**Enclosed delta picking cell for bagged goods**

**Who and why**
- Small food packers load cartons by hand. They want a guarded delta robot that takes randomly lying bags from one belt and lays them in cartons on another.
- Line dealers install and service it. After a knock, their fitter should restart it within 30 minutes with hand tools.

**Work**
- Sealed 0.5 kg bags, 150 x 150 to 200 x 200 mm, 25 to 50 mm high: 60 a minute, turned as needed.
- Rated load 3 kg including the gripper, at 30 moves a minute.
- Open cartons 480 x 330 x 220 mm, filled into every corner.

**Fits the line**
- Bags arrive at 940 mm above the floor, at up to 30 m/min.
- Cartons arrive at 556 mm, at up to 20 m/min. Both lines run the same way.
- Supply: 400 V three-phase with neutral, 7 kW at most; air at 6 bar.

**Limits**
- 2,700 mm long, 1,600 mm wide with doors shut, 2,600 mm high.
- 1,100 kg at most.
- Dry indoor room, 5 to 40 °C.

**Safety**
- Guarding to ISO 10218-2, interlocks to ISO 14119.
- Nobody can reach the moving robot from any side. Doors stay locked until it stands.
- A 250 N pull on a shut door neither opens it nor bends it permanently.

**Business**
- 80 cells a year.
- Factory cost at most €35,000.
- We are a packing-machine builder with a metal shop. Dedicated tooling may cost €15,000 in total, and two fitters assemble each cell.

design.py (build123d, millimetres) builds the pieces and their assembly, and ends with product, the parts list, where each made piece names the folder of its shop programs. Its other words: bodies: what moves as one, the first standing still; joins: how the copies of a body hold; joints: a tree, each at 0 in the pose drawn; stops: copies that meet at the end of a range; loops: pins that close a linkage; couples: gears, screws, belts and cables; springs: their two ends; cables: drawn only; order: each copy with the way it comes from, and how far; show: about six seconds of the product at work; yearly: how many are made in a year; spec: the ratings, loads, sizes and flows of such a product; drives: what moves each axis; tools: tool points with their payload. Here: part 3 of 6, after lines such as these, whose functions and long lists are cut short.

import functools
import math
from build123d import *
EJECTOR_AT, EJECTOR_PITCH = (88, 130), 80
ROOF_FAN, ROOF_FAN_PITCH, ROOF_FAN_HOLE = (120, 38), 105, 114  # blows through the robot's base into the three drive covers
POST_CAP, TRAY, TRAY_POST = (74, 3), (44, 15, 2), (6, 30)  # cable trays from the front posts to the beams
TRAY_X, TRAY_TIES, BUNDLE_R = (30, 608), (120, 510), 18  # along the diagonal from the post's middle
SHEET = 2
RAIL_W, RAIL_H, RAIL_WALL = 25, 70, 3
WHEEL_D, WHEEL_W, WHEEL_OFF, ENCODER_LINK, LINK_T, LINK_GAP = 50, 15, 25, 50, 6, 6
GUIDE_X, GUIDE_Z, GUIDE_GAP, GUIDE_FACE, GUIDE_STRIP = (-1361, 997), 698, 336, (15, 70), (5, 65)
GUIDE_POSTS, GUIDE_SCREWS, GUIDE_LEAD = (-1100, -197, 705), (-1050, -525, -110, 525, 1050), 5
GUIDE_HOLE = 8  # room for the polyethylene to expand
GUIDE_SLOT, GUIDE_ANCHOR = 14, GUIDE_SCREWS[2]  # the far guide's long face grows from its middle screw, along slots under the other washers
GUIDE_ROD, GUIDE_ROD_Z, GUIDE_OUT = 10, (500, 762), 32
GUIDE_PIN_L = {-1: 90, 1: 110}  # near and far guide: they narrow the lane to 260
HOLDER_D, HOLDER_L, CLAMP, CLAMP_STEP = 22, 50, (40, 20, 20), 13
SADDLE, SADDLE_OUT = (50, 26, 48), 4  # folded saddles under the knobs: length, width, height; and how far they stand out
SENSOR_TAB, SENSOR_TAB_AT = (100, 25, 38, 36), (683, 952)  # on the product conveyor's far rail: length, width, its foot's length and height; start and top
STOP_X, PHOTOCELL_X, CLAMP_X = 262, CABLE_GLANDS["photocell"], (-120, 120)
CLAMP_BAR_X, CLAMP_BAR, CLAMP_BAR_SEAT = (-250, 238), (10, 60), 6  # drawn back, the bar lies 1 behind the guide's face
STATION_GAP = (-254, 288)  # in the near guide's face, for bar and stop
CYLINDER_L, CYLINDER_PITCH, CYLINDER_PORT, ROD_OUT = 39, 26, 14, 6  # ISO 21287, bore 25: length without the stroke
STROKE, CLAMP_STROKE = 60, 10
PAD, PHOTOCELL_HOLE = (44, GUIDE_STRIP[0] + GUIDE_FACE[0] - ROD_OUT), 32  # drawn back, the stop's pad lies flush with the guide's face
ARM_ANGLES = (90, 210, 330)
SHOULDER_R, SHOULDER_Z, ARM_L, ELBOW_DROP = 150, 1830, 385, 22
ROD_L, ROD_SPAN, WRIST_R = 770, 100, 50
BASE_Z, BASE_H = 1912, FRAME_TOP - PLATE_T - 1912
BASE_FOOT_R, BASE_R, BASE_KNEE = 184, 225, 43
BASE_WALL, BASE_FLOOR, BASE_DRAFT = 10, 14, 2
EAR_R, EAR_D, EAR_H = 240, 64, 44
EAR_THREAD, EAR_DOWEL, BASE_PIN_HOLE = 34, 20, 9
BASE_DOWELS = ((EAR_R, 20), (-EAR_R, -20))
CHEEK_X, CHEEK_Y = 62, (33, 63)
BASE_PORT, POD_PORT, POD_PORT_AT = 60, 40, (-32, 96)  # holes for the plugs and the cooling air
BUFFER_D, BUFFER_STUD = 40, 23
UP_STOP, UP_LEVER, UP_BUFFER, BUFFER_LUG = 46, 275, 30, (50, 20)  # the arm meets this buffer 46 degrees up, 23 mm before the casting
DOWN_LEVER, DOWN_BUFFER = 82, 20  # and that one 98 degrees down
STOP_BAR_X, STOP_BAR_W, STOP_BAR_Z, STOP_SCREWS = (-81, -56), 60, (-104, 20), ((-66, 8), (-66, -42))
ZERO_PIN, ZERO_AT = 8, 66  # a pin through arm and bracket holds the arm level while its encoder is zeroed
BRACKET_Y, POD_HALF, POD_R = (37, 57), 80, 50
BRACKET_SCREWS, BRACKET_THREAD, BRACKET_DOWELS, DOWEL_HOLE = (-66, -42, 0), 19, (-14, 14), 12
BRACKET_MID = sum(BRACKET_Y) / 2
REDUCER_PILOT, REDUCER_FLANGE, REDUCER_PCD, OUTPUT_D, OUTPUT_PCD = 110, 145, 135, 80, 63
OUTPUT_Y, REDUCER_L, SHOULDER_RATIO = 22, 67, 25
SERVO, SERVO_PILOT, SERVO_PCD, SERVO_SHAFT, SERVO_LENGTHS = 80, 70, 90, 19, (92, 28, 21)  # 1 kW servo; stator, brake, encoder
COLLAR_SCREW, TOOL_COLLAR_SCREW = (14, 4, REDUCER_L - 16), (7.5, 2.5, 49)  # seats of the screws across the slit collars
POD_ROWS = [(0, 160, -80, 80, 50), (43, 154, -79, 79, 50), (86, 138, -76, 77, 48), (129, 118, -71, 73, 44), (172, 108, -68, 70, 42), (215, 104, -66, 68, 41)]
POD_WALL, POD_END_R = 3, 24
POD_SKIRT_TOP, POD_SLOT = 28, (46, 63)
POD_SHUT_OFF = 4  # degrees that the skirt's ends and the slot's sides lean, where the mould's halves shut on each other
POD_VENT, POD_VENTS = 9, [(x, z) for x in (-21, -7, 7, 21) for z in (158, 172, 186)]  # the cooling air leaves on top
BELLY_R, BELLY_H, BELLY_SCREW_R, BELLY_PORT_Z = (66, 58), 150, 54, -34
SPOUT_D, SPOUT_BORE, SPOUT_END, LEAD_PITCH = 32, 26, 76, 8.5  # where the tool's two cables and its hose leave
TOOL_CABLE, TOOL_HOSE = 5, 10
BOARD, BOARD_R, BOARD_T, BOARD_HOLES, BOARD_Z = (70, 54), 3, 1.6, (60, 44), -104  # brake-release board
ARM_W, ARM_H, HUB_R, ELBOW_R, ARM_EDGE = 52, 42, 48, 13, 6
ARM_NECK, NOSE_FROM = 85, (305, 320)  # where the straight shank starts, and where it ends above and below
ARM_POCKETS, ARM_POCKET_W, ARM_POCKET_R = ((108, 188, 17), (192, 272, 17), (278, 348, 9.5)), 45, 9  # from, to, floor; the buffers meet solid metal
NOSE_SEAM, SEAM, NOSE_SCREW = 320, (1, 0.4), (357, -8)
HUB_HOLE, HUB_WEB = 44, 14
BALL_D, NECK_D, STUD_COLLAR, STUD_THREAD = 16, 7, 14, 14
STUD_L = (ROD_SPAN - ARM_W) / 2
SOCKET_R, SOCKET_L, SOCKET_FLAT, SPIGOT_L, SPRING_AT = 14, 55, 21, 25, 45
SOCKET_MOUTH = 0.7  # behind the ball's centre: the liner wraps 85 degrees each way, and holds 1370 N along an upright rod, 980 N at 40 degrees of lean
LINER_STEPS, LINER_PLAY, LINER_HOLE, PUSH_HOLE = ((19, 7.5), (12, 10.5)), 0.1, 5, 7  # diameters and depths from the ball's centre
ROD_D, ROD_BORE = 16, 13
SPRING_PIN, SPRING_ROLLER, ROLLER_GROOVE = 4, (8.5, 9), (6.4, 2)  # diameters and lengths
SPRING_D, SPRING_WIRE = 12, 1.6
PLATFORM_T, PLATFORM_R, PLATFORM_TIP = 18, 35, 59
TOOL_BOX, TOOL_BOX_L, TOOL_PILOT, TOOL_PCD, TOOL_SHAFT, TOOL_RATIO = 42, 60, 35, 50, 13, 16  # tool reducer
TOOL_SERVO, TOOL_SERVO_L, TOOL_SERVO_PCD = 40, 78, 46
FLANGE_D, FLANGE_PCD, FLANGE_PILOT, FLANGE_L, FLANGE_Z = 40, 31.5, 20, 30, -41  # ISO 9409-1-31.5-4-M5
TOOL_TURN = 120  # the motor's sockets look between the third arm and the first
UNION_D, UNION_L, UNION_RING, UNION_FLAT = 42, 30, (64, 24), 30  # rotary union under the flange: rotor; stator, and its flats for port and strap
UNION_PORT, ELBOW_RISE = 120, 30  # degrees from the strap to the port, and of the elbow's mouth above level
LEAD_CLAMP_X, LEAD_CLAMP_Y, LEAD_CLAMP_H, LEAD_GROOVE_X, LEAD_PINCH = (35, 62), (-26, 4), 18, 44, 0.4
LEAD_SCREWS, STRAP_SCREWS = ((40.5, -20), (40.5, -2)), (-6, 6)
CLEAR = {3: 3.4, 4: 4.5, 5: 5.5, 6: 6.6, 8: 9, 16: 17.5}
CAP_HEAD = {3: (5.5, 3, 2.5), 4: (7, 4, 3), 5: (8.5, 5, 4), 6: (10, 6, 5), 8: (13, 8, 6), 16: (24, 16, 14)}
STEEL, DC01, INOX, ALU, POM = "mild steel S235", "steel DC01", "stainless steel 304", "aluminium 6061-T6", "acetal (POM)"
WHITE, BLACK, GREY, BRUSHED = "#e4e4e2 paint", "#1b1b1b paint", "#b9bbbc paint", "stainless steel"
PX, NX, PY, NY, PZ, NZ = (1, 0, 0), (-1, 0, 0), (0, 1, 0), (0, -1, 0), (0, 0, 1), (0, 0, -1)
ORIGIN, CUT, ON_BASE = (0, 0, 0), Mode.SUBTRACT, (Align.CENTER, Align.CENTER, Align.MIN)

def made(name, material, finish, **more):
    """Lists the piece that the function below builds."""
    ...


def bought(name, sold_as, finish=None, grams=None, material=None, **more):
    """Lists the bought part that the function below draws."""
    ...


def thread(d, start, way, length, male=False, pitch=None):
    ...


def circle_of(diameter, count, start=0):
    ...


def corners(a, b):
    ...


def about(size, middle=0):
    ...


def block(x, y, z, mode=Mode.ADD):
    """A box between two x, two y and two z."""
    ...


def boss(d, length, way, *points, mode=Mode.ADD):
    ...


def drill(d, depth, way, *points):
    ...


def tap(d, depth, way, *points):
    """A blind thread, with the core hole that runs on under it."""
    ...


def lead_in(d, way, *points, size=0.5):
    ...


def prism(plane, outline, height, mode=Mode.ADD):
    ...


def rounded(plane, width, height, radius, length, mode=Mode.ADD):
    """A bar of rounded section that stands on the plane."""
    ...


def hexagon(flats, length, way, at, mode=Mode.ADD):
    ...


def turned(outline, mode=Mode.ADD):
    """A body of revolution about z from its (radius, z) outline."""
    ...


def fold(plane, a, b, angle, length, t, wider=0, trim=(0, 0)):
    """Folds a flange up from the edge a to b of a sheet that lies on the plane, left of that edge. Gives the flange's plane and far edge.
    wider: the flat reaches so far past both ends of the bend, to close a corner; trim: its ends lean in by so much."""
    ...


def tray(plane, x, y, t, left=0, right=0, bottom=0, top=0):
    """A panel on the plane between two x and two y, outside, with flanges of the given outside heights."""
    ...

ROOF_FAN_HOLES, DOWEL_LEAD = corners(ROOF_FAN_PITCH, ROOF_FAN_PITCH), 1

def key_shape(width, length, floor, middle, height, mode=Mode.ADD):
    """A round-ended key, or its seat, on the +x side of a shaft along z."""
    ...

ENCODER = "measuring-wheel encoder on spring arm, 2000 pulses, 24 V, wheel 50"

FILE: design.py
@bought("Encoder wheel", ENCODER, "#2a2a2a plastic", 45, "aluminium")
def make_encoder_wheel():
    with BuildPart() as part:
        boss(WHEEL_D, WHEEL_W, PY, (0, -WHEEL_W / 2, 0))
        boss(6, 27, NY, ORIGIN)
        drill(6, WHEEL_W, PY, *[(x, -WHEEL_W / 2, z) for x, z in circle_of(34, 8)])
    return part.part


@made("Encoder link", INOX, BRUSHED)
def make_encoder_link():
    with BuildPart() as part:
        with BuildSketch(), Locations((ENCODER_LINK / 2, 0)):
            SlotCenterToCenter(ENCODER_LINK, 22)
        extrude(amount=-LINK_T)
        drill(CLEAR[6], LINK_T, NZ, ORIGIN)
        drill(5, LINK_T, NZ, (ENCODER_LINK, 0, 0))
    return part.part


GUIDE_L, GUIDE_MID = GUIDE_X[1] - GUIDE_X[0], sum(GUIDE_X) / 2
GUIDE_SLOTS = [x for x in GUIDE_SCREWS if x != GUIDE_ANCHOR]


CYLINDER_HOLES = corners(CYLINDER_PITCH, CYLINDER_PITCH)[::3]


def guide_strip(holes):
    with BuildPart() as part:
        block(about(GUIDE_L), about(GUIDE_STRIP[0]), about(GUIDE_STRIP[1]))
        drill(GUIDE_HOLE, GUIDE_STRIP[0], PY, *[(x, -GUIDE_STRIP[0] / 2, 0) for x in holes])
    return part.part


@made("Guide strip", INOX, "#8d8f91 paint")
def make_guide_strip():
    with BuildPart() as part:
        add(guide_strip([GUIDE_ANCHOR]))
        with BuildSketch(Plane.XZ), Locations(*[(x, 0) for x in GUIDE_SLOTS]):
            SlotOverall(GUIDE_SLOT, GUIDE_HOLE)
        extrude(amount=GUIDE_STRIP[0] / 2, both=True, mode=CUT)
    return part.part


@made("Station strip", INOX, "#8d8f91 paint")
def make_station_strip():
    t = GUIDE_STRIP[0]
    with BuildPart() as part:
        add(guide_strip(GUIDE_SCREWS))
        drill(18.5, t, PY, *[(x - GUIDE_MID, -t / 2, 0) for x in (STOP_X, PHOTOCELL_X, *CLAMP_X)])
        drill(CLEAR[5], t, PY, *[(x - GUIDE_MID - u, -t / 2, v) for x in (STOP_X, *CLAMP_X) for u, v in CYLINDER_HOLES])
    return part.part


def guide_face(*ends):
    """A length between two x of the cell. The belt side is +y; both ends are cut back to lead a carton in."""
    x0, x1 = (x - GUIDE_MID for x in ends)
    with BuildPart() as part:
        prism(Plane.XY.offset(-GUIDE_FACE[1] / 2), [(x0, 0), (x1, 0), (x1 - GUIDE_LEAD, GUIDE_FACE[0]), (x0 + GUIDE_LEAD, GUIDE_FACE[0])], GUIDE_FACE[1])
        drill(3.3, GUIDE_FACE[0] - 2, PY, *[(x, 0, 0) for x in GUIDE_SCREWS if x0 < x < x1])
    return part.part


@made("Guide face", "HDPE", "#4cb648 plastic")
def make_guide_face():
    return guide_face(*GUIDE_X)


@made("Station face", "HDPE", "#4cb648 plastic")
def make_station_face():
    """The near guide's face, up to the clamp."""
    return guide_face(GUIDE_X[0], STATION_GAP[0])


@made("Outfeed face", "HDPE", "#4cb648 plastic")
def make_outfeed_face():
    """The near guide's face, behind the stop."""
    return guide_face(STATION_GAP[1], GUIDE_X[1])


def round_rod(length):
    with BuildPart() as part:
        Cylinder(GUIDE_ROD / 2, length, align=ON_BASE)
        chamfer(part.edges().filter_by(GeomType.CIRCLE), 0.5)
    return part.part


@made("Guide rod", INOX, BRUSHED)
def make_guide_rod():
    return round_rod(GUIDE_ROD_Z[1] - GUIDE_ROD_Z[0])


@made("Guide pin", INOX, BRUSHED)
def make_guide_pin():
    return round_rod(GUIDE_PIN_L[-1])


@made("Long guide pin", INOX, BRUSHED)
def make_long_guide_pin():
    return round_rod(GUIDE_PIN_L[1])


HOLDER = [(0, 0), (HOLDER_D / 2, 0), (HOLDER_D / 2, HOLDER_L - 1.5), (HOLDER_D / 2 - 1.5, HOLDER_L), (0, HOLDER_L)]


@made("Rod holder", INOX, "#55575a paint")
def make_rod_holder():
    with BuildPart() as part:
        turned(HOLDER)
        drill(GUIDE_ROD + 0.2, HOLDER_D, PX, (-HOLDER_D / 2, 0, GUIDE_OUT))
        drill(6, HOLDER_L - GUIDE_OUT, NZ, (0, 0, HOLDER_L))
    return part.part


@made("Cross clamp", ALU, "#55575a paint")
def make_cross_clamp():
    """Holds the upright rod and the guide's pin, each by a set screw."""
    with BuildPart() as part:
        Box(*CLAMP)
        drill(GUIDE_ROD + 0.2, CLAMP[2], PZ, (-CLAMP_STEP / 2, 0, -CLAMP[2] / 2))
        drill(GUIDE_ROD + 0.2, CLAMP[1], PY, (CLAMP_STEP / 2, -CLAMP[1] / 2, 0))
        for s in (-1, 1):
            drill(6, (CLAMP[0] - CLAMP_STEP) / 2, (-s, 0, 0), (s * CLAMP[0] / 2, 0, 0))
    return part.part


@bought("Rail knob", "knurled knob M6 x 16, head 32", "black plastic", 15, "PA6", threads=[thread(6, ORIGIN, NZ, 16, True)])
def make_rail_knob():
    with BuildPart() as part:
        turned([(0, -16), (2.4, -16), (3, -15.4), (3, 0), (7, 0), (7, 9), (16, 9), (16, 18), (15, 19), (0, 19)])
    return part.part


@made("Knob saddle", INOX, "#d2d3d3 paint")
def make_knob_saddle():
    """Held on the rail by a knob, for a sensor of the line; its top is z = 0 and its hole the origin."""
    outer = RAIL_W / 2 + SADDLE_OUT
    with BuildPart() as part:
        tray(Plane(ORIGIN, NX, NZ), about(SADDLE[0]), (-outer, SADDLE[1] - outer), SHEET, bottom=SADDLE[2])
        drill(CLEAR[6], SHEET, NZ, ORIGIN)
    return part.part


@made("Sensor tab", INOX, "#55575a paint")
def make_sensor_tab():
    """Welded on the rail at the belt's end, for a sensor of the line; its top is z = 0 and the rail's side y = 0."""
    length, width, foot, height = SENSOR_TAB
    top, bend = Plane(ORIGIN, NX, NZ), 2 * SHEET
    with BuildPart() as part:
        prism(top, [(-length, bend), (0, bend), (0, width), (-length, width)], SHEET)
        fold(top, (-foot, bend), (0, bend), 90, height - bend, SHEET)
    return part.part


def cylinder_body(stroke):
    with BuildPart() as part:
        rounded(Plane(ORIGIN, PX, NZ), 39.5, 39.5, 4, CYLINDER_L + stroke)
        drill(10.1, 12, NZ, ORIGIN)
        drill(25, stroke + 15, NZ, (0, 0, -12))
        drill(5, 10, NZ, *[(x, y, 0) for x, y in CYLINDER_HOLES])
        boss(9, CYLINDER_PORT, PY, *[(0, 19.75, -back) for back in cylinder_ports(stroke)])
    return part.part


def cylinder_ports(stroke):
    """How far the two hose fittings stand behind a cylinder's front."""
    return 14, CYLINDER_L + stroke - 13


def cylinder_rod(stroke):
    with BuildPart() as part:
        turned([(0, -27 - stroke), (12.45, -27 - stroke), (12.45, -12 - stroke), (5, -12 - stroke), (5, ROD_OUT), (0, ROD_OUT)])
        drill(6, 12, NZ, (0, 0, ROD_OUT))
    return part.part


for piece, stroke, grams in (("Cylinder", STROKE, (250, 60)), ("Clamp cylinder", CLAMP_STROKE, (140, 30))):
    sold_as = f"compact air cylinder 25 x {stroke}, 295 N at 6 bar, inside thread M6"
    bought(f"{piece} body", sold_as, "aluminium", grams[0], "aluminium", threads=[thread(5, (x, y, 0), NZ, 10) for x, y in CYLINDER_HOLES])(functools.partial(cylinder_body, stroke))
    bought(f"{piece} rod", sold_as, BRUSHED, grams[1], "stainless steel", threads=[thread(6, (0, 0, ROD_OUT), NZ, 12)])(functools.partial(cylinder_rod, stroke))


@made("Clamp bar", ALU, "aluminium")
def make_clamp_bar():
    """x as in the cell, its back on y = 0;"""
    t, height = CLAMP_BAR
    with BuildPart() as part:
        block(CLAMP_BAR_X, (0, t), about(height))
        drill(PHOTOCELL_HOLE, t, PY, (PHOTOCELL_X, 0, 0))
        drill(CLEAR[6], t, PY, *[(x, 0, 0) for x in CLAMP_X])
        drill(12, t, PY, *[(x, CLAMP_BAR_SEAT, 0) for x in CLAMP_X])
    return part.part


PAD_SEAT, PAD_RECESS = PAD[1] - 5.5, 19
PAD_OUTLINE = [(CLEAR[6] / 2, 0), (9, 0), (9, 3), (PAD[0] / 2, 3), (PAD[0] / 2, PAD[1] - 1), (PAD[0] / 2 - 1, PAD[1]),
               (PAD_RECESS / 2, PAD[1]), (PAD_RECESS / 2, PAD_SEAT), (CLEAR[6] / 2, PAD_SEAT)]


@made("Carton pad", POM, "white plastic")
def make_carton_pad():
    with BuildPart() as part:
        turned(PAD_OUTLINE)
    return part.part


@bought("Photocell", "diffuse photocell M18, 24 V PNP, 300 mm, with range adjuster, set to 100 mm", "nickel", 55, "brass", threads=[thread(18, ORIGIN, PZ, 18, True, 1)])
def make_photocell():
    with BuildPart() as part:
        turned([(0, -40), (6, -40), (6, -30), (9, -30), (9, 18), (0, 18)])
        hexagon(24, 4, NZ, ORIGIN)
    return part.part


@bought("Photocell nut", "thin nut M18 x 1", "nickel", 6, "brass", threads=[thread(18, ORIGIN, PZ, 4, pitch=1)])
def make_photocell_nut():
    with BuildPart() as part:
        hexagon(24, 4, PZ, ORIGIN)
        drill(18, 4, PZ, ORIGIN)
    return part.part


# ================================================================ Robot base and drives

def on_base(x, y):
    """A point of an arm's own axes, at each of the three arms, in the plan of the base."""
    return [tuple(Vector(SHOULDER_R + x, y).rotate(Axis.Z, a))[:2] for a in ARM_ANGLES]


DRAFT = math.tan(math.radians(BASE_DRAFT))
BASE_SCREWS = [p for x in BRACKET_SCREWS for p in on_base(x, BRACKET_MID)]
BASE_PINS = [p for x in BRACKET_DOWELS for p in on_base(x, BRACKET_MID)]
BELLY_SCREWS = circle_of(2 * BELLY_SCREW_R, 3, 30)
SPOT_Z = BASE_FLOOR - 1.5


def base_room(top):
    """The inside of the bowl, up to that height."""
    inner = BASE_R - BASE_WALL
    with BuildPart() as part:
        with BuildSketch(Plane.XZ) as room:
            Polygon((0, BASE_FLOOR), (BASE_FOOT_R - 2, BASE_FLOOR), (inner, BASE_KNEE + 5), (inner + (top - BASE_KNEE - 5) * DRAFT, top), (0, top), align=None)
            fillet(room.vertices().filter_by(lambda v: v.X > 1 and v.Y < BASE_H - 1), 12)
        revolve(axis=Axis.Z)
    return part.part

def base_casting(stock=0):
    """The bowl's outside as cast, its underside on z = 0; stock is left on the top and the underside."""
    ears = BASE_H - EAR_H
    wall = BASE_R + (ears - BASE_KNEE) * DRAFT
    with BuildPart() as part:
        turned([(0, -stock), (BASE_FOOT_R - stock * (BASE_R - BASE_FOOT_R) / BASE_KNEE, -stock), (BASE_R, BASE_KNEE), (wall, ears), (0, ears)])
        for height in (0, EAR_H + stock):
            with BuildSketch(Plane.XY.offset(ears + height)) as rim:
                Circle(wall + 0.5 + height * DRAFT)
                with PolarLocations(EAR_R, 6):
                    Circle(EAR_D / 2 + height * DRAFT)
                fillet(rim.vertices().filter_by(lambda v: math.hypot(v.X, v.Y) < EAR_R), 8 - height * DRAFT)
        loft(ruled=True)
        for a in ARM_ANGLES:  # the cheeks that the drive brackets hang from
            foot = Plane(Rot(0, 0, a) * Pos(SHOULDER_R + CHEEK_X / 2, sum(CHEEK_Y) / 2, -stock))
            grown = lambda h: foot.offset(h + stock) * Face.make_rect(CHEEK_X + 2 * h * DRAFT, CHEEK_Y[1] - CHEEK_Y[0] + 2 * h * DRAFT)
            loft([grown(-stock), grown(BASE_KNEE + 4)])
    return part.part


@made("Robot base", "aluminium A356", "#f0f0ee paint")
def make_robot_base():
    at = lambda points, z: [(x, y, z) for x, y in points]
    with BuildPart() as part:
        add(base_casting())
        add(base_room(BASE_H), mode=CUT)
        tap(16, EAR_THREAD, NZ, *at(circle_of(2 * EAR_R, 6), BASE_H))
        drill(10, EAR_DOWEL, NZ, *at(BASE_DOWELS, BASE_H))
        drill(BASE_PORT, BASE_FLOOR, PZ, ORIGIN)
        drill(POD_PORT, BASE_FLOOR, PZ, *at(on_base(*POD_PORT_AT), 0))
        drill(CLEAR[8], BASE_FLOOR, PZ, *at(BASE_SCREWS, 0))
        drill(CLEAR[4], BASE_FLOOR, PZ, *at(BELLY_SCREWS, 0))
        drill(16, BASE_FLOOR, PZ, *at(BASE_SCREWS + BELLY_SCREWS, SPOT_Z))
        drill(6, BASE_PIN_HOLE, PZ, *at(BASE_PINS, 0))
    return part.part


BRACKET_T, BRACKET_TOP = BRACKET_Y[1] - BRACKET_Y[0], BASE_Z - SHOULDER_Z
REDUCER_HOLES, OUTPUT_HOLES, SERVO_HOLES = circle_of(REDUCER_PCD, 8, 22.5), circle_of(OUTPUT_PCD, 6), circle_of(SERVO_PCD, 4, 45)
OUTPUT_PIN, BRACKET_HALF = circle_of(OUTPUT_PCD, 1, 90)[0], POD_HALF - POD_WALL - 0.4
# A cover's screws, outboard and below, where a driver reaches them in the cell: the side that each looks to, and its place on the bracket's middle
COVER_SCREWS = [(Vector(out), Vector(x, y, -BRACKET_T / 2)) for out, x, y in ((PX, 0, 14), (PY, -15, 0), (PY, 15, 0))]


def bracket_outline():
    with BuildSketch() as side:
        with Locations((0, BRACKET_TOP)):
            Rectangle(2 * BRACKET_HALF, BRACKET_HALF + BRACKET_TOP, align=(Align.CENTER, Align.MAX))
        fillet(side.vertices().group_by(Axis.Y)[0], POD_R - POD_WALL)
        fillet(side.vertices().group_by(Axis.Y)[-1].sort_by(Axis.X)[-1], 18)
    return side.sketch


@made("Drive bracket", ALU, "#f0f0ee paint")
def make_drive_bracket():
    """The shoulder axis is z, the arm's side is z = 0, the reducer's flange lies on the far side."""
    with BuildPart() as part:
        extrude(bracket_outline(), BRACKET_T, NZ)
        drill(REDUCER_PILOT, BRACKET_T, NZ, ORIGIN)
        lead_in(REDUCER_PILOT, PZ, (0, 0, -BRACKET_T), size=0.8)
        drill(5, BRACKET_T, NZ, *[(x, y, 0) for x, y in REDUCER_HOLES])
        drill(8, BRACKET_T, NZ, *[(x, y, 0) for x, y in STOP_SCREWS])
        drill(ZERO_PIN, BRACKET_T, NZ, (ZERO_AT, 0, 0))
        for out, seat in COVER_SCREWS:
            x, y, z = seat + out * BRACKET_HALF
            tap(4, 9, (-out.X, out.Y, 0), (x, -y, z))
        tap(8, BRACKET_THREAD, NY, *[(x, BRACKET_TOP, -BRACKET_T / 2) for x in BRACKET_SCREWS])
        drill(6, DOWEL_HOLE, NY, *[(x, BRACKET_TOP, -BRACKET_T / 2) for x in BRACKET_DOWELS])
    return part.part


STOP_BAR_Y = (BRACKET_Y[0] - STOP_BAR_W, BRACKET_Y[0])


@made("Stop bar", ALU, "#f0f0ee paint")
def make_stop_bar():
    """Reaches from the bracket behind the arm, and carries the buffer that ends its way down; in the arm's own axes"""
    with BuildPart() as part:
        block(STOP_BAR_X, STOP_BAR_Y, STOP_BAR_Z)
        drill(CLEAR[8], STOP_BAR_W, PY, *[(x, STOP_BAR_Y[0], z) for x, z in STOP_SCREWS])
        drill(8, STOP_BAR_X[1] - STOP_BAR_X[0], PX, (STOP_BAR_X[0], 0, -DOWN_LEVER))
    return part.part


# The reducer, the servo and the cover lie along z, from the bracket's far side at z = 0
REDUCER = "flange planetary reducer size 110, 25:1, 3 arcmin, taper bearings and lip seal, 200 N m"
OUTPUT_Z = OUTPUT_Y - BRACKET_Y[1]


@bought("Reducer housing", REDUCER, "#3c3f44 paint", 4300, "steel", threads=[thread(6, (x, y, REDUCER_L), NZ, 14) for x, y in SERVO_HOLES])
def make_reducer_housing():
    front, pilot = OUTPUT_Z + 8, REDUCER_PILOT / 2 - 0.01
    with BuildPart() as part:
        turned([(0, front), (pilot - 1, front), (pilot, front + 1), (pilot, 0), (REDUCER_FLANGE / 2, 0), (REDUCER_FLANGE / 2, 10), (52, 10), (52, 43), (0, 43)])
        rounded(Plane.XY.offset(43), SERVO + 2, SERVO + 2, 8, REDUCER_L - 43)
        drill(OUTPUT_D + 0.1, 20 - front, PZ, (0, 0, front))
        drill(40.2, REDUCER_L, PZ, ORIGIN)
        drill(SERVO_PILOT, 4, NZ, (0, 0, REDUCER_L))
        lead_in(SERVO_PILOT, NZ, (0, 0, REDUCER_L))
        drill(CLEAR[5], 10, PZ, *[(x, y, 0) for x, y in REDUCER_HOLES])
        drill(6, 14, NZ, *[(x, y, REDUCER_L) for x, y in SERVO_HOLES])
        drill(9, SERVO, PY, COLLAR_SCREW)
    return part.part


@bought("Reducer output", REDUCER, "steel", 1500, "steel", threads=[thread(6, (x, y, OUTPUT_Z), PZ, 14) for x, y in OUTPUT_HOLES])
def make_reducer_output():
    r = OUTPUT_D / 2 - 0.01
    with BuildPart() as part:
        turned([(0, OUTPUT_Z + 6), (20, OUTPUT_Z + 6), (20, OUTPUT_Z), (r - 0.6, OUTPUT_Z), (r, OUTPUT_Z + 0.6), (r, 19.9), (0, 19.9)])
        drill(6, 14, PZ, *[(x, y, OUTPUT_Z) for x, y in OUTPUT_HOLES])
        drill(6, 8, PZ, (OUTPUT_PIN[0], -OUTPUT_PIN[1], OUTPUT_Z))
    return part.part


def collar_thread(d, seat):
    return [thread(d, (seat[0], -0.5, seat[2]), NY, 3 * d - 2)]


def collar_slit(d, seat, radius, z):
    """Slits a collar, and bores it for the screw that draws it shut."""
    block((0, radius), about(1), z, CUT)
    drill(CAP_HEAD[d][0] + 0.5, radius, PY, seat)
    drill(CLEAR[d], seat[1], NY, seat)
    drill(d, radius, NY, (seat[0], 0, seat[2]))


@bought("Reducer input", REDUCER, "steel", 260, "steel", threads=collar_thread(4, COLLAR_SCREW))
def make_reducer_input():
    """Sun shaft with the slit collar that grips the motor's shaft"""
    with BuildPart() as part:
        turned([(0, 20.2), (12, 20.2), (12, 28), (20, 28), (20, REDUCER_L - 6), (0, REDUCER_L - 6)])
        drill(SERVO_SHAFT, 32, NZ, (0, 0, REDUCER_L - 6))
        collar_slit(4, COLLAR_SCREW, 20, (REDUCER_L - 26, REDUCER_L - 6))
    return part.part


SERVO_MOTOR = "AC servo motor 1 kW, 230 V, 3.18 N m, 3000 rpm, with 24 V spring brake of 3.8 N m and 23-bit multi-turn encoder"


def servo_case(size, pcd, start, length, flange):
    """A square motor case whose corners are scooped out behind the flange, for the screws."""
    rounded(Plane.XY.offset(start), size, size, size / 10, length)
    for x, y in circle_of(pcd, 4, 45):
        reach = size / 13
        block((x - math.copysign(reach, x), math.copysign(size, x)), (y - math.copysign(reach, y), math.copysign(size, y)), (start + flange, start + length), CUT)


@bought("Servo stator", SERVO_MOTOR, "#1c1c1c paint", 1950, "aluminium")
def make_servo_stator():
    with BuildPart() as part:
        servo_case(SERVO, SERVO_PCD, 0, SERVO_LENGTHS[0], 8)
        boss(SERVO_PILOT - 0.02, 3, NZ, ORIGIN)
        drill(20.1, 20, PZ, (0, 0, -3))
        drill(44, SERVO_LENGTHS[0], PZ, (0, 0, 14))
        drill(CLEAR[6], 8, PZ, *[(x, y, 0) for x, y in SERVO_HOLES])
        block((-24, -2), (-SERVO / 2, -SERVO / 2 - 15), (46, 72))  # socket for power and brake
    return part.part


@bought("Servo rotor", SERVO_MOTOR, "steel", 850, "steel")
def make_servo_rotor():
    r, end = SERVO_SHAFT / 2, SERVO_LENGTHS[0]
    with BuildPart() as part:
        turned([(0, -35), (r - 0.5, -35), (r, -34.5), (r, -3), (10, -3), (10, 14.1), (21.5, 14.1), (21.5, end - 0.1), (7.5, end - 0.1), (7.5, end + SERVO_LENGTHS[1] + 8), (0, end + SERVO_LENGTHS[1] + 8)])
    return part.part


@bought("Servo brake", SERVO_MOTOR, "#1c1c1c paint", 560, "steel")
def make_servo_brake():
    with BuildPart() as part:
        servo_case(SERVO, SERVO_PCD, SERVO_LENGTHS[0], SERVO_LENGTHS[1], 0)
        drill(15.1, SERVO_LENGTHS[1], PZ, (0, 0, SERVO_LENGTHS[0]))
        block((2, 16), (-SERVO / 2, -SERVO / 2 - 11), about(18, SERVO_LENGTHS[0] + 15))  # socket for the release lead
    return part.part


@bought("Servo encoder", SERVO_MOTOR, "black plastic", 110, "PBT")
def make_servo_encoder():
    start = sum(SERVO_LENGTHS[:2])
    with BuildPart() as part:
        boss(66, SERVO_LENGTHS[2], PZ, (0, 0, start))
        drill(15.4, 9, PZ, (0, 0, start))
        block((-26, -10), (-20, -SERVO / 2 - 12), (start + 1, start + 17))  # socket
    return part.part


def pod(wall):
    """The body of a drive cover, or the room inside it; -y is up in the cell."""
    with BuildPart() as part:
        for z, width, bottom, top, r in POD_ROWS:
            with BuildSketch(Plane((0, -(bottom + top) / 2, z * (1 - wall / POD_ROWS[-1][0])))):
                RectangleRounded(width - 2 * wall, top - bottom - 2 * wall, r - wall)
        loft()
        fillet(part.edges().group_by(Axis.Z)[-1], POD_END_R - wall)
        for z, flare in ((0, 0), (-BRACKET_T, 0.25)):
            with BuildSketch(Plane.XY.offset(z)):
                RectangleRounded(2 * (POD_HALF - wall + flare), 2 * (POD_HALF - wall + flare), POD_R - wall + flare)
        loft(ruled=True)
    return part.part


def pod_room():
    """All that is hollow in a drive cover: its room, the skirt's open top, and the slot for cables and air under the base"""
    lean = math.tan(math.radians(POD_SHUT_OFF))
    with BuildPart() as part:
        add(pod(POD_WALL))
        prism(Plane.YZ.offset(-2 * POD_HALF), [(-2 * POD_HALF, 0), (-POD_SKIRT_TOP, 0), (BRACKET_T * lean - POD_SKIRT_TOP, -BRACKET_T), (-2 * POD_HALF, -BRACKET_T)], 4 * POD_HALF)
        (x0, x1), depth = about(POD_SLOT[0], POD_PORT_AT[0]), POD_SLOT[1]
        with BuildSketch(Plane.XZ.offset(POD_HALF / 2)) as slot:
            Polygon((x0 - depth * lean, 0), (x1 + depth * lean, 0), (x1, depth), (x0, depth), align=None)
            fillet(slot.vertices().group_by(Axis.Y)[-1], POD_WALL)
        extrude(amount=1.5 * POD_HALF)
    return part.part


@made("Drive cover", "ABS", "#f0f0ee plastic")
def make_drive_cover():
    """Its skirt slides over the bracket's edge and is screwed to it, after the motor's leads are plugged in."""
    with BuildPart() as part:
        add(pod(0))
        add(pod_room(), mode=CUT)
        for out, seat in COVER_SCREWS:
            drill(CLEAR[4], 2 * POD_WALL, out, seat + out * (BRACKET_HALF - 1))
        drill(POD_VENT, POD_HALF / 2, PY, *[(x, -POD_HALF, z) for x, z in POD_VENTS])
    return part.part


BOARD_SCREWS = corners(*BOARD_HOLES)
SPOUT_AT = Rot(0, 0, ARM_ANGLES[2] - 25) * Pos(0, 0, BELLY_PORT_Z)  # beside the arm that carries the tool's cables and hose
INSERT_L = 12


@made("Centre cover", "PA12", "#f0f0ee paint")
def make_centre_cover():
    """Closes the room between the three drives and holds the brake-release board and its button; its rim lies on z = 0."""
    with BuildPart() as part:
        for wall, mode in ((0, Mode.ADD), (POD_WALL, CUT)):
            with BuildSketch(Plane.XZ) as section:
                Polygon((0, 0), (0, wall - BELLY_H), (BELLY_R[1] - wall, wall - BELLY_H), (BELLY_R[0] - wall, 0), align=None)
                fillet(section.vertices().group_by(Axis.Y)[0].sort_by(Axis.X)[-1], POD_END_R - wall)
            revolve(axis=Axis.Z, mode=mode)
        boss(20, 14, NZ, *[(x, y, 0) for x, y in BELLY_SCREWS])
        drill(3.4, 14, NZ, *[(x, y, 0) for x, y in BELLY_SCREWS])
        boss(7, BELLY_H + BOARD_Z - 2, NZ, *[(x, y, BOARD_Z) for x, y in BOARD_SCREWS])
        drill(2.4, 10, NZ, *[(x, y, BOARD_Z) for x, y in BOARD_SCREWS])
        drill(16.3, POD_WALL, PZ, (0, 0, -BELLY_H))
        mouth, inward = (SPOUT_AT * Pos(SPOUT_END, 0)).position, Plane(SPOUT_AT).x_dir * -1
        boss(SPOUT_D, SPOUT_END - BELLY_R[1], inward, mouth)
        drill(SPOUT_BORE, SPOUT_END, inward, mouth)
    return part.part


@bought("Lead insert", "slit rubber strain-relief insert 26 x 12, for two 5 mm cables and a 10 mm hose", "black rubber", 6, "rubber")
def make_lead_insert():
    with BuildPart() as part:
        boss(SPOUT_BORE + 0.4, INSERT_L, NX, (SPOUT_END, 0, 0))
        for k in (-1, 0, 1):
            drill(TOOL_CABLE if k else TOOL_HOSE, INSERT_L, NX, (SPOUT_END, k * LEAD_PITCH, 0))
    return part.part


@made("Brake board", "FR4", "green plastic")
def make_brake_board():
    with BuildPart() as part:
        rounded(Plane.XY, *BOARD, BOARD_R, BOARD_T)
        drill(3.2, BOARD_T, PZ, *[(x, y, 0) for x, y in BOARD_SCREWS])
    return part.part


@bought("Release button", "panel push button 16 mm, momentary, 1 NO, 24 V 3 A", BRUSHED, 14, "stainless steel", threads=[thread(16, ORIGIN, NZ, 14, True, 1)])
def make_release_button():
    with BuildPart() as part:
        turned([(0, -24), (6, -24), (6, -14), (8, -14), (8, 0), (9.5, 0), (9, 2), (6, 2), (6, 1.5), (0, 1.5)])
    return part.part


@bought("Release nut", "thin nut M16 x 1", "nickel", 2.8, "brass", threads=[thread(16, ORIGIN, PZ, 3, pitch=1)])
def make_release_nut():
    with BuildPart() as part:
        hexagon(19, 3, PZ, ORIGIN)
        drill(16, 3, PZ, ORIGIN)
    return part.part


def buffer(height):
    r = BUFFER_D / 2
    with BuildPart() as part:
        turned([(0, BUFFER_STUD), (3.4, BUFFER_STUD), (4, BUFFER_STUD - 0.6), (4, 0), (r, 0), (r, 2 - height), (r - 2, -height), (0, -height)])
    return part.part


for piece, height, grams in (("Buffer", UP_BUFFER, 72), ("Down buffer", DOWN_BUFFER, 58)):
    bought(piece, f"rubber stop buffer {BUFFER_D} x {height}, 70 Shore A, stud M8 x {BUFFER_STUD}", "#d9d9d6 rubber", grams, "rubber",
           threads=[thread(8, ORIGIN, PZ, BUFFER_STUD, True)])(functools.partial(buffer, height))


@bought("Drive fan", "axial fan 120 x 120 x 38 with finger guard, 24 V 9 W, 185 m3/h, speed signal", "black plastic", 330, "PBT")
def make_drive_fan():
    size, height = ROOF_FAN
    with BuildPart() as part:
        rounded(Plane.XY, size, size, 6, height)
        drill(ROOF_FAN_HOLE, height, PZ, ORIGIN)
        boss(50, height - 4, NZ, (0, 0, height))
        with Locations((0, 0, height - 1)):
            Box(size, 4, 2)
            Box(4, size, 2)
            for r in (33, 41, 49):
                Torus(r, 0.8)
        drill(CLEAR[4], height, PZ, *[(x, y, 0) for x, y in ROOF_FAN_HOLES])
    return part.part


@bought("Ejector", "vacuum ejector 90 l/min with 24 V valve, blow-off, filter, silencer and vacuum switch", "#3a3d40 plastic", 280, "PBT")
def make_ejector():
    with BuildPart() as part:
        block(about(EJECTOR_PITCH + 16), about(26), (0, 5))
        block(about(EJECTOR_PITCH - 16), about(26), (5, 62))
        boss(16, 12, NY, (-14, -13, 30), (14, -13, 30))
        boss(18, 30, PY, (0, 13, 36))
        drill(CLEAR[5], 5, PZ, *[(x, 0, 0) for x in about(EJECTOR_PITCH)])
    return part.part


# ================================================================ Arms, rods and platform

ELBOW = (ARM_L, -ELBOW_DROP)


def blend_point(start, centre, radius):
    """Where an arc that leaves the start level touches the circle: on its upper side, or its lower if the radius is negative."""
    run = Vector(start) - Vector(centre)
    blend = (run.length**2 - radius**2) / (2 * (radius - run.Y))
    return Vector(centre) + (run + Vector(0, blend)) * radius / (blend + radius)


def arm_outline():
    """The upper arm from the side: a round hub, a straight shank and a nose that curves down to the elbow."""
    with BuildSketch() as side:
        with BuildLine():
            hub, nose = [], []
            for s, nose_from in zip((1, -1), NOSE_FROM):
                inner, outer = (ARM_NECK, s * ARM_H / 2), (nose_from, s * ARM_H / 2)
                hub.append(blend_point(inner, (0, 0), s * HUB_R))
                nose.append(blend_point(outer, ELBOW, s * ELBOW_R))
                TangentArc(inner, hub[-1], tangent=(-1, 0))
                Line(inner, outer)
                TangentArc(outer, nose[-1], tangent=(1, 0))
            ThreePointArc(hub[0], (-HUB_R, 0), hub[1])
            ThreePointArc(nose[0], (ARM_L + ELBOW_R, -ELBOW_DROP), nose[1])
        make_face()
    return side.sketch


HUB_SEAT = ARM_W / 2 - OUTPUT_Y


@made("Upper arm", ALU, "#f0f0ee paint")
def make_upper_arm():
    """The shoulder axis is z, the reducer lies toward -z, y is up."""
    with BuildPart() as part:
        extrude(arm_outline(), ARM_W / 2, PZ, both=True)
        fillet(part.edges().group_by(Axis.Z)[0] + part.edges().group_by(Axis.Z)[-1], ARM_EDGE)
        drill(OUTPUT_D, HUB_SEAT, PZ, (0, 0, -ARM_W / 2))
        lead_in(OUTPUT_D, PZ, (0, 0, -ARM_W / 2))
        drill(HUB_HOLE, ARM_W, NZ, (0, 0, ARM_W / 2))
        drill(CLEAR[6], ARM_W, NZ, *[(x, y, ARM_W / 2) for x, y in OUTPUT_HOLES])
        drill(11, ARM_W - HUB_SEAT - HUB_WEB, NZ, *[(x, y, ARM_W / 2) for x, y in OUTPUT_HOLES])
        drill(6, DOWEL_HOLE, PZ, (*OUTPUT_PIN, -OUTPUT_Y))
        drill(ZERO_PIN, ARM_W, NZ, (ZERO_AT, 0, ARM_W / 2))
        for s in (-1, 1):
            tap(8, STUD_THREAD + 3, (0, 0, -s), (*ELBOW, s * ARM_W / 2))
            tap(4, 9, (0, 0, -s), (*NOSE_SCREW, s * ARM_W / 2))
            block(about(SEAM[0], NOSE_SEAM), about(2 * ARM_H), (s * ARM_W / 2, s * (ARM_W / 2 - SEAM[1])), CUT)
        for x0, x1, floor in ARM_POCKETS:  # lightening pockets from below
            rounded(Plane(((x0 + x1) / 2, floor, 0), PX, NY), x1 - x0, ARM_POCKET_W, ARM_POCKET_R, ARM_H + 10, CUT)
    return part.part


BALL_R = BALL_D / 2
NECK_FILLET = 2
NECK_Z = -math.sqrt((BALL_R + NECK_FILLET) ** 2 - (NECK_D / 2 + NECK_FILLET) ** 2)  # where the fillet behind the ball runs into the neck
STUD_SHANK = [(NECK_D / 2, NECK_Z), (NECK_D / 2, -13), (STUD_COLLAR / 2, -18), (STUD_COLLAR / 2, -STUD_L), (3.1, -STUD_L), (3.1, -STUD_L - 2.5), (4, -STUD_L - 2.5),
              (4, 1 - STUD_L - STUD_THREAD), (3, -STUD_L - STUD_THREAD), (0, -STUD_L - STUD_THREAD)]
STUD_FLATS = 12


@made("Ball stud", "stainless steel 420", "chrome", threads=[thread(8, (0, 0, -STUD_L - 2.5), NZ, STUD_THREAD - 2.5, True)])
def make_ball_stud():
    share = BALL_R / (BALL_R + NECK_FILLET)
    blend = ((NECK_D / 2 + NECK_FILLET) * share, NECK_Z * share)
    with BuildPart() as part:
        with BuildSketch(Plane.XZ):
            with BuildLine():
                ThreePointArc((0, BALL_R), (BALL_R, 0), blend)
                TangentArc(STUD_SHANK[0], blend, tangent=(0, 1))
                Polyline(*STUD_SHANK, (0, BALL_R))
            make_face()
        revolve(axis=Axis.Z)
        for s in (-1, 1):
            block((s * STUD_FLATS / 2, s * STUD_COLLAR), about(STUD_COLLAR), (-STUD_L, -13), CUT)
    return part.part


SPIGOT_R = ROD_BORE / 2 - 0.05
SOCKET_FILLET = 6
SOCKET_NECK = math.sqrt((SOCKET_R + SOCKET_FILLET) ** 2 - (ROD_D / 2 + SOCKET_FILLET) ** 2)
SOCKET_SHANK = [(ROD_D / 2, SOCKET_NECK), (ROD_D / 2, SOCKET_L), (SPIGOT_R, SOCKET_L), (SPIGOT_R, SOCKET_L + SPIGOT_L - 0.8), (SPIGOT_R - 0.8, SOCKET_L + SPIGOT_L), (0, SOCKET_L + SPIGOT_L)]
SOCKET_BORE = (8, 28)


def socket_blank():
    share = SOCKET_R / (SOCKET_R + SOCKET_FILLET)
    blend = ((ROD_D / 2 + SOCKET_FILLET) * share, SOCKET_NECK * share)
    with BuildPart() as part:
        with BuildSketch(Plane.XZ):
            with BuildLine():
                ThreePointArc((0, -SOCKET_R), (SOCKET_R, 0), blend)
                TangentArc(SOCKET_SHANK[0], blend, tangent=(0, -1))
                Polyline(*SOCKET_SHANK, (0, -SOCKET_R))
            make_face()
        revolve(axis=Axis.Z)
    return part.part


@made("Socket", ALU, "aluminium")
def make_socket():
    """The ball's centre is the origin, the rod lies along z, the mouth looks to -y."""
    with BuildPart() as part:
        add(socket_blank())
        block(about(3 * SOCKET_R), (-SOCKET_R, SOCKET_MOUTH), (-SOCKET_R, SOCKET_FLAT), CUT)
        for d, depth in LINER_STEPS:
            drill(d, depth, PY, ORIGIN)
        drill(PUSH_HOLE, SOCKET_R, PY, ORIGIN)
        drill(SPRING_PIN, ROD_D, PX, (-ROD_D / 2, 0, SPRING_AT))
        drill(*SOCKET_BORE, NZ, (0, 0, SOCKET_L + SPIGOT_L))
    return part.part


LINER_R, LINER_TAIL = LINER_STEPS[0][0] / 2 + 0.045, LINER_STEPS[1][0] / 2 - 0.05  # pressed in, and held on its floor by the ball
LINER_OUTSIDE = [(LINER_R, SOCKET_MOUTH), (LINER_R, LINER_STEPS[0][1]), (LINER_TAIL, LINER_STEPS[0][1]), (LINER_TAIL, LINER_STEPS[1][1] - 0.5), (LINER_TAIL - 0.5, LINER_STEPS[1][1])]


@made("Liner", POM, "white plastic")
def make_liner():
    """The ball's centre is the origin; 2.8 of acetal lie where the springs press it in"""
    with BuildPart() as part:
        turned([(0, SOCKET_MOUTH), *LINER_OUTSIDE, (0, LINER_STEPS[1][1])])
        Sphere(BALL_R + LINER_PLAY / 2, mode=CUT)
        drill(LINER_HOLE, LINER_STEPS[1][1], PZ, ORIGIN)
    return part.part


@bought("Rod tube", "carbon fibre tube 16 x 13, 660 long", "#151515 plastic", 70, "carbon fibre")
def make_rod_tube():
    with BuildPart() as part:
        boss(ROD_D, ROD_L - 2 * SOCKET_L, PZ, (0, 0, SOCKET_L))
        drill(ROD_BORE, ROD_L, PZ, ORIGIN)
    return part.part


def cable_tie(outline):
    with BuildPart() as part:
        extrude(offset(outline, 1) - outline, 2.4, both=True)
    return part.part


ON_ARM = {k: (-ARM_W / 2 - (TOOL_CABLE if k else TOOL_HOSE) / 2 - 0.1, k * LEAD_PITCH) for k in (-1, 0, 1)}  # where the tool's cables and hose lie
ON_ROD = {-1: (-7, 8), 0: (0, (ROD_D + TOOL_HOSE) / 2 + 0.1), 1: (7, 8)}


@bought("Arm tie", "cable tie 4.8 x 250", "white plastic", 1.2, "PA6", flexible=True)
def make_arm_tie():
    return cable_tie(Pos(-TOOL_HOSE / 2 - 0.1, 0) * RectangleRounded(ARM_W + TOOL_HOSE + 0.2, ARM_H, ARM_EDGE))


@bought("Rod tie", "cable tie 4.8 x 100", "black plastic", 0.5, "PA6", flexible=True)
def make_rod_tie():
    height = ROD_D + TOOL_HOSE + 0.2
    return cable_tie(Pos(0, (height - ROD_D) / 2) * RectangleRounded(2 * ON_ROD[1][0] + TOOL_CABLE + 0.2, height, ROD_D / 2 - 1))


@bought("Tray tie", "cable tie 4.8 x 200", "black plastic", 1, "PA6", flexible=True)
def make_tray_tie():
    width, _, wall = TRAY
    with BuildSketch() as outline:
        Rectangle(width, wall + 2 * BUNDLE_R + 1, align=(Align.CENTER, Align.MIN))
        fillet(outline.vertices().group_by(Axis.Y)[-1], BUNDLE_R)
    return cable_tie(outline.sketch)


PIN_END = ROD_D / 2 + SPRING_ROLLER[1] + 0.2  # from the rod's axis to the pin's head and to its circlip


@bought("Spring pin", "clevis pin 4 x 37 with head and circlip groove, m6, stainless", BRUSHED, 4, "stainless steel")
def make_spring_pin():
    r = SPRING_PIN / 2 + 0.005
    with BuildPart() as part:
        turned([(0, PIN_END + 1), (3, PIN_END + 1), (3, PIN_END), (r, PIN_END), (r, -PIN_END), (1.9, -PIN_END), (1.9, -PIN_END - 0.5), (r, -PIN_END - 0.5),
                (r, -PIN_END - 2), (r - 0.5, -PIN_END - 2.6), (0, -PIN_END - 2.6)])
    return part.part


@bought("Circlip", "shaft circlip DIN 471 4 x 0.4, stainless", BRUSHED, 0.04, "stainless steel", flexible=True)
def make_circlip():
    with BuildPart() as part:
        boss(5.3, 0.4, NZ, (0, 0.2, 0))
        block(about(4.2), (-3.8, -1.2), (-0.4, 0))
        block(about(0.8), (-4, 0), (-0.4, 0), CUT)
        drill(3.8, 0.4, NZ, ORIGIN)
        drill(1, 0.4, NZ, (-1.25, -2.8, 0), (1.25, -2.8, 0))
    return part.part


@made("Spring roller", POM, "black plastic")
def make_spring_roller():
    """Carries a spring's loop and turns with it as the rods lean."""
    (d, length), (root, width) = SPRING_ROLLER, ROLLER_GROOVE
    with BuildPart() as part:
        boss(root, length, PZ, ORIGIN)
        boss(d, (length - width) / 2, PZ, ORIGIN, (0, 0, (length + width) / 2))
        drill(SPRING_PIN + 0.1, length, PZ, ORIGIN)
    return part.part


# Fitted, it is 106.4 long inside its loops and pulls 11 + 1.5 x 32.4 = 60 N; the two at each end press a ball into its liner with 120 N
@bought("Rod spring", "extension spring DIN 2097, stainless, wire 1.6, outside 12, 34 coils, free 74 inside the loops, 1.5 N/mm, initial pull 11 N", BRUSHED, 19, "stainless steel", flexible=True)
def make_rod_spring():
    inner = SPRING_D - 2 * SPRING_WIRE
    slack, start = (inner - ROLLER_GROOVE[0]) / 2, SPRING_ROLLER[0] / 2 + 0.5
    with BuildPart() as part:
        boss(SPRING_D - 0.2, ROD_SPAN - 2 * start, PZ, (0, 0, start))
        drill(inner, ROD_SPAN, PZ, ORIGIN)
        with Locations(*[Location((0, 0, z), (90, 0, 0)) for z in (slack, ROD_SPAN - slack)]):
            Torus((SPRING_D - SPRING_WIRE) / 2, SPRING_WIRE / 2)
    return part.part


TOOL_HOLES, TOOL_SERVO_HOLES = circle_of(TOOL_PCD, 4, 45), circle_of(TOOL_SERVO_PCD, 2, 45)
PLATFORM_HOLES, LEAD_ARM = circle_of(TOOL_PCD, 4, 45 + TOOL_TURN), Rot(0, 0, ARM_ANGLES[2])
LEAD_HOLES, LEAD_THREAD = [(LEAD_ARM * Pos(x, y, -PLATFORM_T / 2)).position for x, y in LEAD_SCREWS], 11.5


def platform_outline():
    with BuildSketch() as plan:
        Circle(PLATFORM_R)
        with PolarLocations(PLATFORM_TIP / 2, 3, ARM_ANGLES[0]):
            Rectangle(PLATFORM_TIP, ARM_W)
        fillet(plan.vertices().filter_by(lambda v: math.hypot(v.X, v.Y) < PLATFORM_R + 0.1 and abs(v.Y) > 0.01), 5.5)
    return plan.sketch


@made("Platform", ALU, "aluminium")
def make_platform():
    top = PLATFORM_T / 2
    with BuildPart() as part:
        extrude(platform_outline(), top, PZ, both=True)
        drill(TOOL_PILOT, PLATFORM_T, NZ, (0, 0, top))
        lead_in(TOOL_PILOT, NZ, (0, 0, top))
        drill(CLEAR[4], PLATFORM_T, NZ, *[(x, y, top) for x, y in PLATFORM_HOLES])
        tap(4, LEAD_THREAD, PZ, *LEAD_HOLES)
        for a in ARM_ANGLES:
            for s in (-1, 1):
                tap(8, STUD_THREAD + 3, Vector(0, -s).rotate(Axis.Z, a), Vector(WRIST_R, s * ARM_W / 2).rotate(Axis.Z, a))
    return part.part


LEAD_GROOVE = (LEAD_GROOVE_X, LEAD_GROOVE_X + TOOL_CABLE + TOOL_HOSE)
STRAP_Z, UNION_Z = -PLATFORM_T / 2 - LEAD_CLAMP_H, FLANGE_Z - UNION_L / 2


@made("Lead clamp", POM, "black plastic")
def make_lead_clamp():
    """Grips the hose and, one above the other, the two cables, where their loop from the rod ends; the strap closes it at z = 0"""
    with BuildPart() as part:
        block(LEAD_CLAMP_X, LEAD_CLAMP_Y, (0, LEAD_CLAMP_H))
        block(LEAD_GROOVE, LEAD_CLAMP_Y, (0, TOOL_HOSE - LEAD_PINCH), CUT)
        drill(CLEAR[4], LEAD_CLAMP_H, PZ, *[(x, y, 0) for x, y in LEAD_SCREWS])
    return part.part


@made("Torque strap", INOX, BRUSHED)
def make_torque_strap():
    """Closes the lead clamp, and keeps the union's stator from turning; it bends to the stator's runout"""
    y, bend, drop = (LEAD_CLAMP_Y[0], STRAP_SCREWS[1] + 6), UNION_FLAT + 2 * SHEET, UNION_Z - STRAP_Z
    with BuildPart() as part:
        block((bend, LEAD_CLAMP_X[1]), y, (-SHEET, 0))
        fold(Plane.XY.offset(-SHEET), (bend, y[1]), (bend, y[0]), -90, 6 - drop - 2 * SHEET, SHEET)
        drill(CLEAR[4], SHEET, NZ, *[(u, v, 0) for u, v in LEAD_SCREWS])
        drill(CLEAR[4], SHEET, PX, *[(UNION_FLAT, v, drop) for v in STRAP_SCREWS])
    return part.part


TOOL_REDUCER = "planetary reducer size 42, 16:1, 20 N m, keyed shaft 13 with centre thread, 780 N radial"
TOOL_MOTOR = "AC servo motor 100 W, 230 V, 0.32 N m, 3000 rpm, with 23-bit multi-turn encoder"
TOOL_SHAFT_END = FLANGE_Z + 8 - PLATFORM_T / 2
TOOL_KEY = (5, 14, TOOL_SHAFT / 2 - 3, TOOL_SHAFT_END + 11)


@bought("Tool reducer", TOOL_REDUCER, "aluminium", 420, "aluminium",
        threads=[thread(4, (x, y, 0), PZ, 9) for x, y in TOOL_HOLES] + [thread(4, (x, y, TOOL_BOX_L), NZ, 9) for x, y in TOOL_SERVO_HOLES])
def make_tool_reducer():
    with BuildPart() as part:
        rounded(Plane.XY, TOOL_BOX + 1, TOOL_BOX + 1, 3, 12)
        boss(TOOL_BOX, TOOL_BOX_L, PZ, ORIGIN)
        rounded(Plane.XY.offset(TOOL_BOX_L - 18), TOOL_BOX, TOOL_BOX, 3, 18)
        boss(TOOL_PILOT - 0.02, 5, NZ, ORIGIN)
        drill(17.1, TOOL_BOX_L + 5, PZ, (0, 0, -5))
        drill(26.1, TOOL_BOX_L - 8, PZ, (0, 0, 8))
        drill(7, TOOL_BOX, PY, TOOL_COLLAR_SCREW)
        drill(30, 3, NZ, (0, 0, TOOL_BOX_L))
        drill(4, 9, PZ, *[(x, y, 0) for x, y in TOOL_HOLES])
        drill(4, 9, NZ, *[(x, y, TOOL_BOX_L) for x, y in TOOL_SERVO_HOLES])
    return part.part


@bought("Tool reducer output", TOOL_REDUCER, "steel", 130, "steel", threads=[thread(4, (0, 0, TOOL_SHAFT_END), PZ, 11)])
def make_tool_reducer_output():
    r, shoulder = TOOL_SHAFT / 2 - 0.01, FLANGE_Z + FLANGE_L - PLATFORM_T / 2
    with BuildPart() as part:
        turned([(0, TOOL_SHAFT_END), (r - 0.5, TOOL_SHAFT_END), (r, TOOL_SHAFT_END + 0.5), (r, shoulder), (8.5, shoulder), (8.5, 8.1), (13, 8.1), (13, 29.9), (0, 29.9)])
        key_shape(*TOOL_KEY, TOOL_KEY[0])
        drill(4, 11, PZ, (0, 0, TOOL_SHAFT_END))
    return part.part

@bought("Tool reducer input", TOOL_REDUCER, "steel", 65, "steel", threads=collar_thread(3, TOOL_COLLAR_SCREW))
def make_tool_reducer_input():
    with BuildPart() as part:
        turned([(0, 30.2), (7.5, 30.2), (7.5, TOOL_BOX_L - 18), (13, TOOL_BOX_L - 18), (13, TOOL_BOX_L - 4), (0, TOOL_BOX_L - 4)])
        drill(8, 22, NZ, (0, 0, TOOL_BOX_L - 4))
        collar_slit(3, TOOL_COLLAR_SCREW, 13, (TOOL_BOX_L - 18, TOOL_BOX_L - 4))
    return part.part


@bought("Tool stator", TOOL_MOTOR, "#1c1c1c paint", 370, "aluminium")
def make_tool_stator():
    with BuildPart() as part:
        servo_case(TOOL_SERVO + 1, TOOL_SERVO_PCD, 0, TOOL_SERVO_L, 5)
        drill(8, TOOL_SERVO_L, PZ, *[(x, y, 5) for x, y in TOOL_SERVO_HOLES])
        boss(29.98, 2.5, NZ, ORIGIN)
        drill(8.1, 14, PZ, (0, 0, -2.5))
        drill(20, 44, PZ, (0, 0, 8))
        drill(CLEAR[4], 5, PZ, *[(x, y, 0) for x, y in TOOL_SERVO_HOLES])
        block(about(22), (-TOOL_SERVO / 2, -TOOL_SERVO / 2 - 13), (TOOL_SERVO_L - 30, TOOL_SERVO_L - 6))  # sockets for power and encoder
    return part.part


ON_MOTOR, MOTOR_TIE = (5.5, -(TOOL_BOX + TOOL_CABLE) / 2 - 0.1), 25  # where the two cables lie under their sockets, and are tied


@bought("Motor tie", "cable tie 4.8 x 200, heat-stabilised", "black plastic", 1, "PA6", flexible=True)
def make_motor_tie():
    back, front = (TOOL_SERVO + 1) / 2, ON_MOTOR[1] - TOOL_CABLE / 2 - 0.1
    return cable_tie(Pos(0, (back + front) / 2) * RectangleRounded(TOOL_SERVO + 1, back - front, 7))


@bought("Tool rotor", TOOL_MOTOR, "steel", 80, "steel")
def make_tool_rotor():
    with BuildPart() as part:
        turned([(0, -25), (3.6, -25), (4, -24.6), (4, 8.1), (9.6, 8.1), (9.6, 51.9), (0, 51.9)])
    return part.part


FLANGE_HOLES, FLANGE_PIN = circle_of(FLANGE_PCD, 4, 45), circle_of(FLANGE_PCD, 1, 180)[0]
FLANGE_KEYWAY, FLANGE_RECESS = TOOL_SHAFT / 2 + 2.3, 7.7  # the shaft ends 0.3 short of the recess, so its end screw draws the hub onto the shoulder
FLANGE_OUTSIDE = [(FLANGE_D / 2 - 0.5, 0), (FLANGE_D / 2, 0.5), (FLANGE_D / 2, 9.5), (FLANGE_D / 2 - 0.5, 10), (13, 10), (13, FLANGE_L - 0.5), (12.5, FLANGE_L)]
FLANGE_INSIDE = [(FLANGE_PILOT / 2 + 0.5, 0), (FLANGE_PILOT / 2, 0.5), (FLANGE_PILOT / 2, FLANGE_RECESS), (TOOL_SHAFT / 2, FLANGE_RECESS), (TOOL_SHAFT / 2, FLANGE_L - 0.5), (TOOL_SHAFT / 2 + 0.5, FLANGE_L)]


@made("Tool flange", ALU, "aluminium")
def make_tool_flange():
    """ISO 9409-1-31.5-4-M5 face on z = 0"""
    with BuildPart() as part:
        turned(FLANGE_OUTSIDE + FLANGE_INSIDE[::-1])
        block((0, FLANGE_KEYWAY), about(TOOL_KEY[0]), (0, FLANGE_L), CUT)
        drill(5, 10, PZ, *[(x, y, 0) for x, y in FLANGE_HOLES + [FLANGE_PIN]])
    return part.part


UNION = "rotary union for vacuum and air, one 8 mm passage, port G1/4, ISO 9409-1-31.5 on both faces, 300 rpm, drag 0.4 N m"
PILOT = [(FLANGE_PILOT / 2 - 0.5, 3), (FLANGE_PILOT / 2 - 0.02, 2.5), (FLANGE_PILOT / 2 - 0.02, 0)]
PORT_AT, PORT_THREAD, STRAP_THREAD = Rot(0, 0, UNION_PORT) * Plane((UNION_FLAT, 0, 0), NY, PX).location, 7.5, 6.5
